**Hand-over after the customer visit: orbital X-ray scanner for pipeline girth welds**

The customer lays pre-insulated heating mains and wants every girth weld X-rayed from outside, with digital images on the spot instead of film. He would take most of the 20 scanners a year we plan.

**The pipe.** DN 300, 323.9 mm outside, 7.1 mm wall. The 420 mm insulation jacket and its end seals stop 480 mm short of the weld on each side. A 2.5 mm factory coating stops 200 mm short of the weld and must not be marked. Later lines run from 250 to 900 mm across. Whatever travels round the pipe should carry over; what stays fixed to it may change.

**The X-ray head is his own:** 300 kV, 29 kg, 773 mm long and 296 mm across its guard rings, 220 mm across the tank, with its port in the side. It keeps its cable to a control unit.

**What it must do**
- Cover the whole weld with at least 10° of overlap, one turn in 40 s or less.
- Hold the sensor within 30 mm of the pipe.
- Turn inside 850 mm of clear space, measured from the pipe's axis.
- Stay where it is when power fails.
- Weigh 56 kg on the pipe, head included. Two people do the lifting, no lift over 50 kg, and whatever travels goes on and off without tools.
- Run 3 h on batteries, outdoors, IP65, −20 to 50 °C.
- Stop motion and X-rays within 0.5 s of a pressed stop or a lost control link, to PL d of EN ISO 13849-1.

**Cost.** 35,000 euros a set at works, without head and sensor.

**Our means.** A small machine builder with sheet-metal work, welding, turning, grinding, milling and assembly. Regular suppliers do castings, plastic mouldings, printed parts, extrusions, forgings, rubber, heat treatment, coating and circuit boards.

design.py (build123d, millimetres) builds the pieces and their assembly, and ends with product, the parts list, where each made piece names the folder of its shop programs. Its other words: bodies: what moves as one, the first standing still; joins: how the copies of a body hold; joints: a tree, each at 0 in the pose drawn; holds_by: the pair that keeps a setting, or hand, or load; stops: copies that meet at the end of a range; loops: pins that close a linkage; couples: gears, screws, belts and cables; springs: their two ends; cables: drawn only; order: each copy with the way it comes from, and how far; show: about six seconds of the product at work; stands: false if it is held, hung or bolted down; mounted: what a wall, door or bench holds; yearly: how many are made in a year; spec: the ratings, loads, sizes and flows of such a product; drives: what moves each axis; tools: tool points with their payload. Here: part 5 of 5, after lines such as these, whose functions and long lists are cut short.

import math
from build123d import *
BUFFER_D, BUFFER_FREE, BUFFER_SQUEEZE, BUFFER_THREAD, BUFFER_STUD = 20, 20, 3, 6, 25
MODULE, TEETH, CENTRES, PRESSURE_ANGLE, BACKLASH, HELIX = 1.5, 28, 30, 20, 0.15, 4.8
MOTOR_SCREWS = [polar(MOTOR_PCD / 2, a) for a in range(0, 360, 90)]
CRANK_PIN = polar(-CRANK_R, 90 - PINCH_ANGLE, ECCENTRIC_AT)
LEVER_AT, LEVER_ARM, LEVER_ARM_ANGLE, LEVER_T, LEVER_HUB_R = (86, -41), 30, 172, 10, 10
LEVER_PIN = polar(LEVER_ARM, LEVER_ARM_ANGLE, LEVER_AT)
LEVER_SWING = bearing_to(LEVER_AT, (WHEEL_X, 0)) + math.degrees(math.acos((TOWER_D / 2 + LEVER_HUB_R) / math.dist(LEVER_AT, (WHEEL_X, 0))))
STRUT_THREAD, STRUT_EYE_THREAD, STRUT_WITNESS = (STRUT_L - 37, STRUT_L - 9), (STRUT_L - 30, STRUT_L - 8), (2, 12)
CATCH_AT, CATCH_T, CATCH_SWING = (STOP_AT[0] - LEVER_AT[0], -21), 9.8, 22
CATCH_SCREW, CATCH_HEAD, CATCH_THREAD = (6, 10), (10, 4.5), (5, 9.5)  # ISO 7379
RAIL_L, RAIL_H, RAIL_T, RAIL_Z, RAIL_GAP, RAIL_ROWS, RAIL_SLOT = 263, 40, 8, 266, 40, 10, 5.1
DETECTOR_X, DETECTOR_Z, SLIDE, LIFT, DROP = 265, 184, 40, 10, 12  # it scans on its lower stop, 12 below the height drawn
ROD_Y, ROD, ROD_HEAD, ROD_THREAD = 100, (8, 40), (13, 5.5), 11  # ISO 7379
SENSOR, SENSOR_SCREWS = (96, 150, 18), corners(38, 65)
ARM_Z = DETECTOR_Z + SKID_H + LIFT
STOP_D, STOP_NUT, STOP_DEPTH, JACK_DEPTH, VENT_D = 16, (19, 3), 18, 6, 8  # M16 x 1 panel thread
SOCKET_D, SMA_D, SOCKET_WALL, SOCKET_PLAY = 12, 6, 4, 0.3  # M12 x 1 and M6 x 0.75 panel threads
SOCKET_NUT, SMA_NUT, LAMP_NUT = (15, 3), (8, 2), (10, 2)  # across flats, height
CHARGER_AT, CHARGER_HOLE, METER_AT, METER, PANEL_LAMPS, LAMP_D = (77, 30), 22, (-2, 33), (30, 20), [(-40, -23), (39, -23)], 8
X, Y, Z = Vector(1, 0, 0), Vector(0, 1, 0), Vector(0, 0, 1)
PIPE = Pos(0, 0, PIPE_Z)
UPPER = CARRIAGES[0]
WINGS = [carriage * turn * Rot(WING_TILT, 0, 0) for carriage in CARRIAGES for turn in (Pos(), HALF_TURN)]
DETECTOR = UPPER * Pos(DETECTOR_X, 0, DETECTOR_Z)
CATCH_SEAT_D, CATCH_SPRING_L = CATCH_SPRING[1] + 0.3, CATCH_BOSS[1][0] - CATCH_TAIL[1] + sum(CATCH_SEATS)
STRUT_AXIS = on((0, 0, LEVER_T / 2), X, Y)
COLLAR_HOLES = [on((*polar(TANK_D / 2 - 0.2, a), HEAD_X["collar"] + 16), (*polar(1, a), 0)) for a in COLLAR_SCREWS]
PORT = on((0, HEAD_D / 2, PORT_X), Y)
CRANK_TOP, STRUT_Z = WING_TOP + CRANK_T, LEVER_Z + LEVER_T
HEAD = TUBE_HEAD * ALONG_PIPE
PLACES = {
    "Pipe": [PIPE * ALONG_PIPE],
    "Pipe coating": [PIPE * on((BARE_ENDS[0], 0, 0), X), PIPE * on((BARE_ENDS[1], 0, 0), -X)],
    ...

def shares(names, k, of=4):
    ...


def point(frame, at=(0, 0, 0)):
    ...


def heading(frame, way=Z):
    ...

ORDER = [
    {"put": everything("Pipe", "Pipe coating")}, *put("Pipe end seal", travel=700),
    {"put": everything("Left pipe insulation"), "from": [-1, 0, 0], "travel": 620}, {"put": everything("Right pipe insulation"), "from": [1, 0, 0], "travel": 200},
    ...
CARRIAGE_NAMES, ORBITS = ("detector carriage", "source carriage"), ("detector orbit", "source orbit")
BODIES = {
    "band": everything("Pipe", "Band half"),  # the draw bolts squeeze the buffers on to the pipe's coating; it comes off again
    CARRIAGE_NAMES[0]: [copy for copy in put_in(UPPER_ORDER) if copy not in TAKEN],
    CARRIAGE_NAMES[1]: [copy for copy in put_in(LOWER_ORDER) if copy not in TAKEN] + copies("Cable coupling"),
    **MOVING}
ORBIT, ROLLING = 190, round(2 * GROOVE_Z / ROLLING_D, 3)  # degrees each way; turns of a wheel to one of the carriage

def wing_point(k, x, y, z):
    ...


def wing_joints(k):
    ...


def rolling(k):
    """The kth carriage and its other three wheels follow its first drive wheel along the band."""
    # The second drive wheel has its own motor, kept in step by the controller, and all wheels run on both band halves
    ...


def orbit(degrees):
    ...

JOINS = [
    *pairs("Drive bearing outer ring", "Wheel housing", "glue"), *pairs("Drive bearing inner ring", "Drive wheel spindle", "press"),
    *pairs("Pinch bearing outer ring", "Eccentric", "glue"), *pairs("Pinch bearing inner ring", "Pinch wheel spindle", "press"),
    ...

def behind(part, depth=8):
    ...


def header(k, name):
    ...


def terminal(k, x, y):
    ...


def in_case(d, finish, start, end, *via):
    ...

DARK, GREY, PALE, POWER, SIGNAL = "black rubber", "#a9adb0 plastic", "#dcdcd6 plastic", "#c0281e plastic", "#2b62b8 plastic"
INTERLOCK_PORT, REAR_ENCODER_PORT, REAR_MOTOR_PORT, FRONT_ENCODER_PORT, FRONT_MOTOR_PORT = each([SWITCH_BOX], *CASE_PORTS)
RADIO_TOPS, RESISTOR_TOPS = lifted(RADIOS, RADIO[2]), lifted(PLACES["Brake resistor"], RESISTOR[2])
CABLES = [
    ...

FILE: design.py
    in_case(4, POWER, header(1, "first_drive"), terminal(2, 18, -24), (4, -38, -44), (-44, -34, -42)),
    in_case(4, POWER, header(1, "second_drive"), terminal(3, 18, -26), (20, -22, -42)),
    in_case(3, POWER, header(1, "dump"), RESISTOR_TOPS[1] * Pos(10, 0, 0), (0, -36, -50)),
    in_case(3, SIGNAL, header(1, "bus"), terminal(3, 18, -14), (34, -14, -44)),
    in_case(3, SIGNAL, terminal(3, -20, -18), terminal(2, 20, -8), (-54.5, -8, -49)),
    in_case(4, GREY, terminal(2, 18, 6), behind(REAR_ENCODER_PORT), (-42, 16, -40)),
    in_case(5, DARK, terminal(2, 0, 6), behind(REAR_MOTOR_PORT), (-40, 6, -32), (6, 28, -38)),
    in_case(4, GREY, terminal(3, 18, -2), behind(FRONT_ENCODER_PORT), (20, 18, -40)),
    in_case(5, DARK, terminal(3, 0, -6), behind(FRONT_MOTOR_PORT), (10, 4, -32), (62, 26, -38))]

COPPER, BRIGHT, BLACK, SLATE, RED = "#cf8f55 aluminium", "aluminium", "#1d1f23 aluminium", "#3a3f4a aluminium", "#d8203c paint"
AL, SHEET_AL, STEEL, BLACK_NYLON = "aluminium 6061-T6", "aluminium 5052-H32", "stainless steel", "#202327 plastic"
GENERATOR_NAME = "portable X-ray generator 300 kV 900 W, air cooled, with guards"
MOTOR_NAME = "brushless servo gear motor 24 V 120 W, 1.15 N m and 845 rpm at its planetary head, with power-off brake and encoder of 1024 lines"
PIPE_NAME = "coated line pipe DN 300 x 7.1 with a girth weld"
DOUBLE_ROW_NAME = "sealed double-row ball bearing 3002, 15 x 32 x 13"
WORM_BEARING_NAME, THIN_BEARING_NAME = "sealed double-row angular contact ball bearing 3901, 12 x 24 x 10", "sealed ball bearing 61810, 50 x 65 x 7"
STRUT_NAME, ROCKER_NAME = "mechanical spring strut 8/18, 165 N extended, 30 N/mm, stroke 11.5 to its stop, 166 between eyes of 10, rod end M6", "sealed rocker switch 16 A, lit"
CODINGS = {"Battery": "L-coded, 16 A", "Motor": "K-coded, 5 poles, 12 A", "Encoder": "A-coded, 12 poles, 1.5 A", "Detector": "Y-coded, 4 data and 4 power poles, 6 A",
           "Interlock": "B-coded, 4 poles, 4 A"}


def made(material, finish, **more):
    return {"material": material, "finish": finish, **more}


def bought(name, finish=STEEL, **more):
    return {"bought": name, "finish": finish, **more}


def thread(male, d, pitch, z0, z1, at=(0, 0)):
    return {"male": male, "d": d, "pitch": pitch, "from": [*at, z0], "to": [*at, z1]}


def m12_socket(kind, form="panel socket M12, IP67", grams=12):
    return bought(f"{form}, {CODINGS[kind]}", "nickel", material="brass", grams=grams,
                  threads=[thread(True, SOCKET_D, 1, 0, -8), thread(True, SOCKET_D, 1, 3, 11)])


def m12_plug(kind, form="elbow", finish="#b9bcc0 plastic", grams=14):
    return bought(f"{form} plug M12, IP67, {CODINGS[kind]}", finish, material="PA6", grams=grams, threads=[thread(False, SOCKET_D, 1, 3, 11.5)])


PIECES = {
    "Pipe": bought(PIPE_NAME, "#8a6a62 paint", material="steel", prop=True),
    "Pipe coating": bought(PIPE_NAME, "#2a323d plastic", material="HDPE", prop=True),
    "Pipe end seal": bought("end seal for pre-insulated pipe DN 300", "#23272e rubber", material="foam", prop=True),
    "Left pipe insulation": bought("foam insulation with jacket, DN 300 x 600", "#f2b705 plastic", material="foam", prop=True),
    "Right pipe insulation": bought("foam insulation with jacket, DN 300 x 185", "#f2b705 plastic", material="foam", prop=True),
    "Band half": made("stainless spring steel 301", STEEL),
    "Band foot": made(AL, BLACK),
    "Foot buffer": bought("rubber buffer type E 20 x 20, 70 Shore A, tapped M6", "black rubber", material="rubber EPDM", grams=11,
        threads=[thread(False, 6, 1, 0, -BUFFER_THREAD - 0.5)]),
    "Foot stud, thread lock": bought("ISO4026 M6x25"),
    "Foot lock nut": bought("ISO4035 M6"),
    "Foot screw, thread lock": bought("ISO7380 M5x12"),
    "Draw lug": made(AL, SLATE),
    "Lug dowel": bought("ISO2338 5x12"),
    "Band dowel": bought("ISO2338 5x10"),
    "Lug screw, thread lock": bought("ISO7380 M5x20"),
    "Draw bolt": bought("ISO4762 M8x70"),
    "Draw nut": bought("ISO4032 M8"),
    "Wing plate": made(AL, COPPER),
    "Rear wing plate": made(AL, COPPER),
    "Lever stop pin": bought("hardened stainless pin 8 g6 x 45", material="stainless steel", grams=18),
    "Wheel housing": made(AL, BLACK),
    "Wheel housing screw": bought("ISO4762 M4x16"),
    "Wheel bearing outer ring": bought(DOUBLE_ROW_NAME, material="steel", grams=28),
    "Wheel bearing inner ring": bought(DOUBLE_ROW_NAME, material="steel", grams=17),
    "Drive bearing outer ring": bought("BEARING 6201"),
    "Drive bearing inner ring": bought("BEARING 6201"),
    "Drive wheel spindle": made("stainless steel 420", STEEL),
    "Key": bought("parallel key DIN 6885 A 4x4x22", material="steel", grams=2.6),
    "Worm wheel": bought("throated bronze worm wheel, module 1.5, 28 teeth, bore 12 with keyway", "bronze", material="phosphor bronze", grams=166),
    "Worm wheel washer": bought("large washer ISO 7093 M5", material="stainless steel", grams=1.5),
    "Worm wheel screw, thread lock": bought("ISO7380 M5x8"),
    "Gear housing": made(AL, COPPER),
    "Rear gear housing": made(AL, COPPER),
    "Gear housing screw": bought("ISO4762 M5x30"),
    "Gear cap": made(AL, COPPER),
    "Cap seal": bought("ORING 44x2", "black rubber", material="rubber NBR"),
    "Cap set screw": bought("ISO4026 M3x4"),
    "Worm": bought("hardened and ground worm, module 1.5, single start, bore 8", "steel", material="steel", grams=48),
    "Worm shaft": made("case-hardening steel 16MnCr5", "steel"),
    "Worm pin": bought("spring pin ISO 8752 3x14", "steel", material="spring steel", grams=0.5),
    "Worm front bearing outer ring": bought(WORM_BEARING_NAME, material="steel", grams=11),
    "Worm front bearing inner ring": bought(WORM_BEARING_NAME, material="steel", grams=7),
    "Worm end bearing": bought("closed-end needle bearing BK 0810, 8 x 12 x 10", "steel", material="steel", grams=3.4),
    "Motor flange": made(AL, COPPER),
    "Flange screw": bought("ISO4762 M4x25"),
    "Gear motor": bought(MOTOR_NAME, "#141518 paint", material="steel", grams=800, threads=[thread(False, 4, 0.7, 0, -9, at) for at in MOTOR_SCREWS]),
    "Motor shaft": bought(MOTOR_NAME, material="steel", grams=14),
    "Motor screw": bought("ISO10642 M4x16"),
    "Motor rest": made("PA12", BLACK_NYLON),
    "Motor rest screw": bought("ISO4762 M4x20"),
    "Pinch housing": made(AL, BLACK),
    "Eccentric bearing outer ring": bought(THIN_BEARING_NAME, material="steel", grams=32),
    "Eccentric bearing inner ring": bought(THIN_BEARING_NAME, material="steel", grams=20),
    "Pinch housing screw": bought("ISO4762 M4x16"),
    "Crank dowel": bought("ISO2338 4x12"),
    "Eccentric": made("aluminium 7075-T6", BLACK),
    "Pinch bearing outer ring": bought("BEARING 6201"),
    "Pinch bearing inner ring": bought("BEARING 6201"),
    "Pinch wheel spindle": made("stainless steel 420", STEEL),
    "Pinch washer": bought("large washer ISO 7093 M6", material="stainless steel", grams=2.8),
    "Pinch screw, thread lock": bought("ISO7380 M6x10"),
    "Crank": made(AL, BLACK),
    "Pinch cap": made(AL, COPPER),
    "Crank screw, thread lock": bought("ISO4762 M4x25"),
    "Pivot post": made(AL, BLACK),
    "Latch lever": made(AL, COPPER),
    "Rear latch lever": made(AL, COPPER),
    "Latch catch": made(AL, COPPER),
    "Catch spring": bought("stainless compression spring 0.5 x 5, free length 15, 0.75 N/mm", material="stainless steel 304", grams=0.2),
    "Catch screw, thread lock": bought("shoulder screw ISO 7379 6x10 M5", material="stainless steel", grams=6, threads=[thread(True, 5, 0.8, 0, -CATCH_THREAD[1])]),
    "Pivot bush": made("stainless steel 420", STEEL),
    "Spring strut tube": bought(STRUT_NAME, "#1a1c20 paint", material="steel", grams=85),
    "Spring strut rod": bought(STRUT_NAME, "blackened steel", material="steel", grams=25, threads=[thread(True, 6, 1, *STRUT_THREAD)]),
    "Spring strut eye": bought("long rod eye M6 x 22 with witness hole, bore 10", "blackened steel", material="steel", grams=20,
        threads=[{"male": False, "d": 6, "pitch": 1, **{end: point(STRUT_AXIS, (0, 0, z)) for end, z in zip(("from", "to"), STRUT_EYE_THREAD)}}]),
    "Strut lock nut": bought("ISO4035 M6"),
    "Pivot washer": bought("ISO7089 M6"),
    "Post screw, thread lock": bought("ISO4762 M6x45"),
    "Bush screw, thread lock": bought("ISO4762 M6x20"),
    "Cheek": made(AL, COPPER),
    "Deck": made(AL, COPPER),
    "Deck screw": bought("ISO4762 M6x20"),
    "Hinge washer": bought("ISO7089 M8"),
    "Hinge bolt": bought("ISO4762 M8x25"),
    "Handle plate": made("stainless steel 304", STEEL),
    "Handle": made("stainless steel 304", STEEL),
    "Cable hook": made("stainless steel 304", STEEL),
    "Handle screw, thread lock": bought("ISO4762 M6x16"),
    "Arm root": made(AL, COPPER),
    "Root screw": bought("ISO4762 M6x20"),
    "Rail": made(AL, COPPER),
    "Rail spacer": made(AL, COPPER),
    "Rail screw": bought("ISO10642 M5x16"),
    "Slide plate": made(AL, BRIGHT),
    "Slide dowel": bought("ISO2338 5x12"),
    "Slide screw": bought("ISO10642 M4x25"),
    "Slide nut": bought("DIN466 M4", "brass"),
    "Detector arm": made(AL, BRIGHT),
    "Arm screw": bought("ISO4762 M4x16"),
    "Height rod": bought("shoulder screw ISO 7379 8x40 M6", material="stainless steel", grams=23, threads=[thread(True, 6, 1, 0, -ROD_THREAD)]),
    "Detector tray": made(AL, SLATE),
    "Detector window": bought("carbon fibre sheet 1 mm, cut to size", "black plastic", material="CFRP", grams=8),
    "Detector sensor": bought("CdTe-CMOS X-ray sensor module, 100 um pixels, 16 bit, with readout, 24 V 12 W", "#2f6b3a plastic", material="aluminium", grams=420,
        threads=[thread(False, 3, 0.5, 0, 7, at) for at in SENSOR_SCREWS]),
    "Sensor screw, thread lock": bought("ISO10642 M3x8"),
    "Detector gasket": made("foam", "black rubber"),
    "Cover shim": bought("shim ring DIN 988 3 x 6 x 1", material="stainless steel", grams=0.2),
    "Detector cover": made(AL, "#8d9099 aluminium"),
    "Cover grommet": bought("sealing grommet 10 x 4", "black rubber", material="rubber EPDM", grams=0.7),
    "Tungsten shield": bought("tungsten sheet 0.8 mm, ASTM B760, cut to size", "grey paint", material="tungsten", grams=262),
    "Cover screw": bought("ISO10642 M3x12"),
    "Plug cheek": made("PA12", "#34383a plastic"),
    "End cheek": made("PA12", "#34383a plastic"),
    "Skid screw, thread lock": bought("ISO4762 M4x16"),
    "Lock insert": bought("INSERT M4x8", "brass"),
    "Height lock screw": bought("knurled thumb screw DIN 464 M4x20", material="stainless steel", grams=10, threads=[thread(True, 4, 0.7, 0, -20)]),
    "Control box": made("PA12", RED),
    "Box washer": bought("bonded sealing washer M5, 12 across", material="stainless steel", grams=0.7),
    "Box screw, thread lock": bought("ISO7380 M5x20"),
    "Box insert": bought("INSERT M4x8", "brass"),
    "Box gasket": made("foam", "black rubber"),
    "Box lid": made("PA12", RED),
    "Lid screw": bought("ISO7380 M4x10"),
    **{f"{kind} socket": m12_socket(kind) for kind in CODINGS},
    "Cheek socket": m12_socket("Detector", "panel socket M12 with moulded-on lead, IP67 at front and back", 14),
    "Socket nut": bought("lock nut M12 x 1", "nickel", material="brass", grams=2, threads=[thread(False, SOCKET_D, 1, 0, SOCKET_NUT[1])]),
    **{f"{kind} plug": m12_plug(kind) for kind in ("Battery", "Motor", "Encoder", "Interlock")},
    "Detector elbow plug": m12_plug("Detector"),
    "Detector plug": m12_plug("Detector", "straight", "black plastic", 16),
    "Power button": bought("latching push button 12 mm, IP67, 2 A", material="stainless steel", grams=12, threads=[thread(True, SOCKET_D, 1, 0, -12)]),
    "Stop button": bought("emergency stop 16 mm, mushroom 29, turn to release, two positive-opening contacts of 3 A, IP65", "#c0281e plastic", material="PA6", grams=18,
        threads=[thread(True, STOP_D, 1, 0, -12)]),
    "Stop nut": bought("lock nut M16 x 1", "nickel", material="brass", grams=3, threads=[thread(False, STOP_D, 1, 0, STOP_NUT[1])]),
    "Pilot lamp": bought("LED pilot lamp 8 mm, IP67, 3.3 V 10 mA", "#f0e6d2 plastic", material="PC", grams=2, threads=[thread(True, LAMP_D, 0.75, 0, -10)]),
    **{name: bought("lock nut M8 x 0.75", "nickel", material="brass", grams=0.7, threads=[thread(False, LAMP_D, 0.75, 0, LAMP_NUT[1])]) for name in ("Lamp nut", "Jack nut")},
    "Antenna socket": bought("SMA bulkhead socket with tee plug", "nickel", material="brass", grams=10, threads=[thread(True, SMA_D, 0.75, 0, -8)]),
    "Antenna nut": bought("lock nut M6 x 0.75", "nickel", material="brass", grams=0.5, threads=[thread(False, SMA_D, 0.75, 0, SMA_NUT[1])]),
    "Sink insert": bought("INSERT M3x6", "brass"),
    "Sink gasket": made("foam", "black rubber"),
    "Heat sink": made("aluminium 6063-T6", BRIGHT),
    "Sink screw": bought("ISO7380 M3x8"),
    "Sink grille": made("PA12", BLACK_NYLON),
    "Grille screw": bought("ISO7380 M3x12"),
    "Image computer": bought("image computer with Wi-Fi, 24 V 10 W, cooled through its base, to 85 C", SLATE, material="aluminium", grams=160),
    "Converter": bought("regulated DC/DC converter 9 to 36 V in, 24 V 30 W out, cooled through its base", SLATE, material="aluminium", grams=60),
    "Module screw": bought("ISO7380 M3x8"),
    "Safety radio": bought("radio safety relay PL d, 868 MHz, 9 to 36 V, two stop inputs, start input, three contacts of 2 A", "#e0b400 plastic", material="PC", grams=55),
    "Radio screw": bought("TAPPING 3.5x9.5"),
    "Chassis": made(SHEET_AL, BRIGHT),
    "Chassis screw": bought("TAPPING 3.5x9.5"),
    "Standoff": bought("STANDOFF M3x8"),
    "Controller board": made("FR4", "green"),
    "Board screw": bought("ISO7380 M3x6"),
    "Servo drive": bought("brushless servo drive 50 V 12 A, CAN, with brake output and safe torque off input", "#25467a paint", material="aluminium", grams=90),
    "Brake resistor": bought("aluminium-housed resistor 3.3 ohm 25 W", "#c9a227 aluminium", material="aluminium", grams=16),
    "Clinch nut": bought("CLINCH M3"),
    "Servo drive screw": bought("ISO7380 M3x6"),
    "Battery shell": made("PA12", RED),
    "Battery cover": made("PA12", RED),
    "Battery gasket": made("foam", "black rubber"),
    "Flat battery pack": bought("sealed Li-ion battery pack 25.2 V 7 Ah 25 A with protection board, ideal diode, charge lead and thermistor", "#2b62b8 plastic", material="PVC", grams=740),
    "Battery pack": bought("sealed Li-ion battery pack 25.2 V 10.5 Ah 30 A with protection board, ideal diode, charge lead and thermistor", "#2b62b8 plastic", material="PVC", grams=1080),
    "Shell screw": bought("TAPPING 2.9x13"),
    "Battery grommet": bought("grommet 8 x 5", "black rubber", material="rubber EPDM", grams=0.5),
    **{name: bought("membrane vent plug 8 mm, IP67", "black rubber", material="rubber EPDM", grams=0.7) for name in ("Battery vent", "Box vent")},
    "Battery jack": bought("charging socket 8 mm with cap, IP67, 3 A", "nickel", material="brass", grams=6, threads=[thread(True, LAMP_D, 0.75, 0, -JACK_DEPTH)]),
    "Battery insert": bought("INSERT M3x6", "brass"),
    "Battery screw": bought("ISO7380 M3x8"),
    "Holster": made("PA12", "#3c444a plastic"),
    "Holster screw": bought("TAPPING 3.5x9.5"),
    "Upright strap": made(AL, BLACK),
    "Top strap": made(AL, BLACK),
    "Strap shoe": made("PA12", BLACK_NYLON),
    "Shoe screw": bought("ISO7380 M4x20"),
    "Corner block": made("PA12", BLACK_NYLON),
    "Corner screw": bought("ISO7380 M3x12"),
    "Cross bar": made(AL, BLACK),
    "Bar screw": bought("ISO7380 M3x8"),
    "Whip antenna": bought("collinear whip antenna 2.4 GHz with M4 stud", "white plastic", material="stainless steel", grams=10, threads=[thread(True, 4, 0.7, 0, -8)]),
    "Rod antenna": bought("swivel rod antenna 2.4 GHz with M4 stud", "black plastic", material="ASA", grams=20, threads=[thread(True, 4, 0.7, 0, -8)]),
    "Safety antenna": bought("swivel whip antenna 868 MHz with M4 stud", "black plastic", material="ASA", grams=8, threads=[thread(True, 4, 0.7, 0, -8)]),
    "Saddle": made(AL, SLATE),
    "Saddle screw": bought("ISO4762 M8x25"),
    "Cradle cap": made(AL, BLACK),
    "Cradle liner": made("rubber EPDM", "black rubber"),
    "Cradle screw": bought("ISO4762 M8x35"),
    "Tube head rear": bought(GENERATOR_NAME, "#b4bccb paint", material="aluminium", grams=1100),
    "Tube head tank": bought(GENERATOR_NAME, "#2c2f38 paint", material="aluminium", grams=3100,
        threads=[{"male": False, "d": 5, "pitch": 0.8, "from": point(hole, -6 * Z), "to": point(hole, -14 * Z)} for hole in COLLAR_HOLES]),
    "Tube head collar": bought(GENERATOR_NAME, "#c3c6cb paint", material="aluminium", grams=2200),
    "Tube head hood": bought(GENERATOR_NAME, "#23262e paint", material="aluminium", grams=900),
    "Tube head port": bought(GENERATOR_NAME, "#c3c6cb paint", material="aluminium", grams=400),
    "Tube head cap": bought(GENERATOR_NAME, "#b9c0c9 paint", material="aluminium", grams=1100),
    "Tube head tube": bought(GENERATOR_NAME, "copper", material="copper", grams=9200),
    "Tube head stack": bought(GENERATOR_NAME, "#a86b32 plastic", material="copper", grams=9300),
    "Tube head fan": bought(GENERATOR_NAME, "black plastic", material="PBT-GF30", grams=300),
    "Tube head guard ring": bought(GENERATOR_NAME, "#191b20 paint", material="aluminium", grams=700),
    "Collar screw": bought("ISO10642 M5x12"),
    "Cable coupling": bought("in-line cable connector, IP67", "#2a2c30 plastic", material="PA6", grams=25),
    "Neck plate": made(SHEET_AL, "#dfe3e4 paint"),
    "Neck screw": bought("TAPPING 2.9x9.5"),
    "Box beam": made(AL, COPPER),
    "Beam screw": bought("ISO4762 M6x25"),
    "Switch box": made("PA12", RED),
    "Box side": made(SHEET_AL, BRIGHT),
    "Side insert": bought("INSERT M5x10", "brass"),
    "Side screw": bought("ISO7380 M5x12"),
    "Battery pad": bought("self-adhesive foam pad 5 mm", "black rubber", material="foam", grams=7),
    "Antenna window": made("PC", "#a9bfd3 plastic"),
    "Patch antenna": bought("adhesive patch antenna 2.4 GHz", "black plastic", material="FR4", grams=2),
    "Safety patch antenna": bought("adhesive patch antenna 868 MHz", "black plastic", material="FR4", grams=2),
    "Panel insert": bought("INSERT M3x6", "brass"),
    "Panel gasket": made("foam", "black rubber"),
    "Switch panel": made(SHEET_AL, "#dfe3dc paint"),
    "Panel screw": bought("ISO7380 M3x8"),
    "Rocker switch": bought(ROCKER_NAME, "black plastic", material="PA6", grams=18),
    "Rocker switch key": bought(ROCKER_NAME, "#0f8f68 plastic", material="PC", grams=4),
    "Charging socket": bought("charging socket with flap, snap-in, IP65, 5 A", "#3fd0a8 plastic", material="PA6", grams=20),
    "Meter gasket": made("foam", "black rubber"),
    "Battery meter": bought("battery meter 7S, snap-in, potted, IP65", "#aab2b4 plastic", material="PC", grams=8),
    "Box guard": made(SHEET_AL, BRIGHT),
    "Guard insert": bought("INSERT M4x8", "brass"),
    "Guard screw": bought("ISO7380 M4x10"),
}

product = {
    "name": "Orbital X-ray scanner for pipeline girth welds",
    "yearly": 20,
    "pieces": {name: piece if "bought" in piece else {"folder": name.lower().replace(" ", "_"), **piece} for name, piece in PIECES.items()},
    "bodies": BODIES,
    "joins": JOINS,

    "joints": [
        # The controllers keep the two orbits half a turn apart by radio, so the carriages never meet; here each is free
        # The wings' tilt is set for a pipe size off the band and bolted; it is no joint here
        *[{"name": orbit, "type": "hinge", "on": "band", "moves": carriage, "at": point(PIPE), "axis": [1, 0, 0], "range": [-ORBIT, ORBIT]}
          for orbit, carriage in zip(ORBITS, CARRIAGE_NAMES)],
        {"name": "detector slide", "type": "slide", "on": "detector carriage", "moves": "detector slide", "at": point(UPPER, (DETECTOR_X, 0, RAIL_Z)),
         "axis": [1, 0, 0], "range": [-SLIDE, SLIDE], "holds_by": ["Slide nut-1", "Rail-1"]},
        {"name": "detector height", "type": "slide", "on": "detector slide", "moves": "detector", "at": point(UPPER, (DETECTOR_X, 0, ARM_Z - 2 * LIFT)),
         "axis": [0, 0, 1], "range": [-DROP, LIFT], "holds_by": ["Height lock screw-1", "Height rod-2"]},
        *[joint for k in range(4) for joint in wing_joints(k)]],
    "stops": [
        *[{"joint": "detector slide", "at": end, "between": [f"Slide dowel-{k}", "Rail-1"]} for k, end in ((1, -SLIDE), (2, SLIDE))],
        {"joint": "detector height", "at": -DROP, "between": ["Plug cheek-1", "Height rod-2"]},
        {"joint": "detector height", "at": LIFT, "between": ["Plug cheek-1", "Detector arm-2"]},
        *[{"joint": f"latch {k + 1}", "at": at, "between": shares(["Latch lever", stop], k)} for k in range(4)
          for at, stop in ((0, "Lever stop pin"), (round(LEVER_SWING, 1), "Gear housing"))],
        *[{"joint": f"catch {k + 1}", "at": at, "between": shares(["Latch catch", "Latch lever"], k)} for k in range(4) for at in (0, CATCH_SWING)]],
    "loops": [{"between": [f"spring strut {k + 1}", f"eccentric {k + 1}"], "at": wing_point(k, *CRANK_PIN, STRUT_Z + LEVER_T / 2), "axis": heading(WINGS[k])} for k in range(4)],
    # A shut latch pushes its spring strut in by 8.5; the strut's 420 N on the crank presses both wheels of the wing on to the band's edges
    "springs": [{"copy": f"Spring strut rod-{k + 1}", "from": [f"latch lever {k + 1}", wing_point(k, *LEVER_PIN, STRUT_Z + LEVER_T / 2)],
                 "to": [f"eccentric {k + 1}", wing_point(k, *CRANK_PIN, STRUT_Z + LEVER_T / 2)]} for k in range(4)]
    + [{"copy": f"Catch spring-{k + 1}", "from": [f"catch {k + 1}", point(spring)], "to": [f"latch lever {k + 1}", point(spring, (0, 0, CATCH_SPRING_L))]}
       for k, spring in enumerate(PLACES["Catch spring"])],
    "couples": [*rolling(0), *rolling(1),
                *[{"follows": f"worm {n}", "drive": f"drive wheel {n}", "ratio": TEETH, "between": [f"Worm-{n}", f"Worm wheel-{n}"]} for n in (1, 2, 3, 4)]],
    # Each wheel: motor 0.22 N m x head 5.8 x 0.9 x worm 28 x 0.45 = 14.5 N m; two wheels at 14:1 give a carriage 405 N m and 51 mm a second along the band
    "drives": [{"joint": f"drive wheel {n}", "by": [f"Gear motor-{n}", f"Motor shaft-{n}"], "rated": 14.5, "peak": 29, "speed": 181, "brake": True} for n in (1, 2, 3, 4)],
    # Detector and tube head are the payload, and are drawn with their masses
    "tools": [{"on": "Detector window-1", "at": point(DETECTOR), "payload_kg": 0}, {"on": "Tube head port-1", "at": point(HEAD * PORT), "payload_kg": 0}],
    # Rails, the same on both carriages
    #   battery 25.2 V, 11 A rated and 21 A at peak torque: Li-ion packs (two in the holsters, one in the switch box), each with a charging socket; 25 A fuse on the board
    #   drives 25.2 V, 2 x 5 A rated and 2 x 10 A peak: from the board's 30 A relay, which shuts once a resistor has charged the drives; the board watches both sides of it
    #     braking: from 32 V the board's chopper switches the brake resistor across the drives, 9.7 A or 310 W, and lets go at 31 V; it needs no controller
    #   control 25.2 V, 3 A fuse: through the power button (the first rocker on the switch box); it feeds the safety radio, the 24 V converter (1.2 A) and the 3.3 V one (0.5 A)
    #   24 V regulated, 1.25 A: from the converter on the heat sink to the computer (10 W), and through it to the detector (12 W)
    # Emergency stop: a mushroom on each box and one on the operator's hand unit outside the barrier, which is left out with the control unit
    #   Any of the three, or 0.1 s without signal, drops both safety radios; the second rocker on the switch box, or the hand unit, starts them again
    #   Contact 1 opens the drive relay's coil; contact 2, on a line of its own, both drives' safe torque off; the brakes then fall in
    #   Contact 3 lies in the generator's interlock loop, in series with a relay on the board that opens on a stall, slip or lost link: the X-rays go off
    # Each motor and its power-off brake: own servo drive (12 A, brake output), black lead; its encoder: the same drive, grey lead
    # Drives: CAN and safe torque off from the board; inclinometer and 2.4 GHz radio: on the board; lamps and jog rocker: its panel plug
    # Detector: pale lead to the image computer; tube head and its fan: the thick grey lead from its own control unit, which also carries the interlock loop
    "cables": CABLES,
    "order": ORDER,
    "show": [
        {"move": {"detector slide": 19, "detector height": -DROP}, "seconds": 0.8},
        {"move": orbit(-185), "seconds": 1.7},
        {"move": orbit(185), "seconds": 4, "steady": True},
        {"move": {**orbit(0), "detector slide": 0, "detector height": 0}, "seconds": 1.7}],
    "stands": False,
    "mounted": ["Pipe-1"],
    "spec": {"grams": 56000, "volts": 25.2, "watts": 80, "run_hours": 3, "ip": 65, "use": "outdoor", "celsius": [-20, 50]},
}
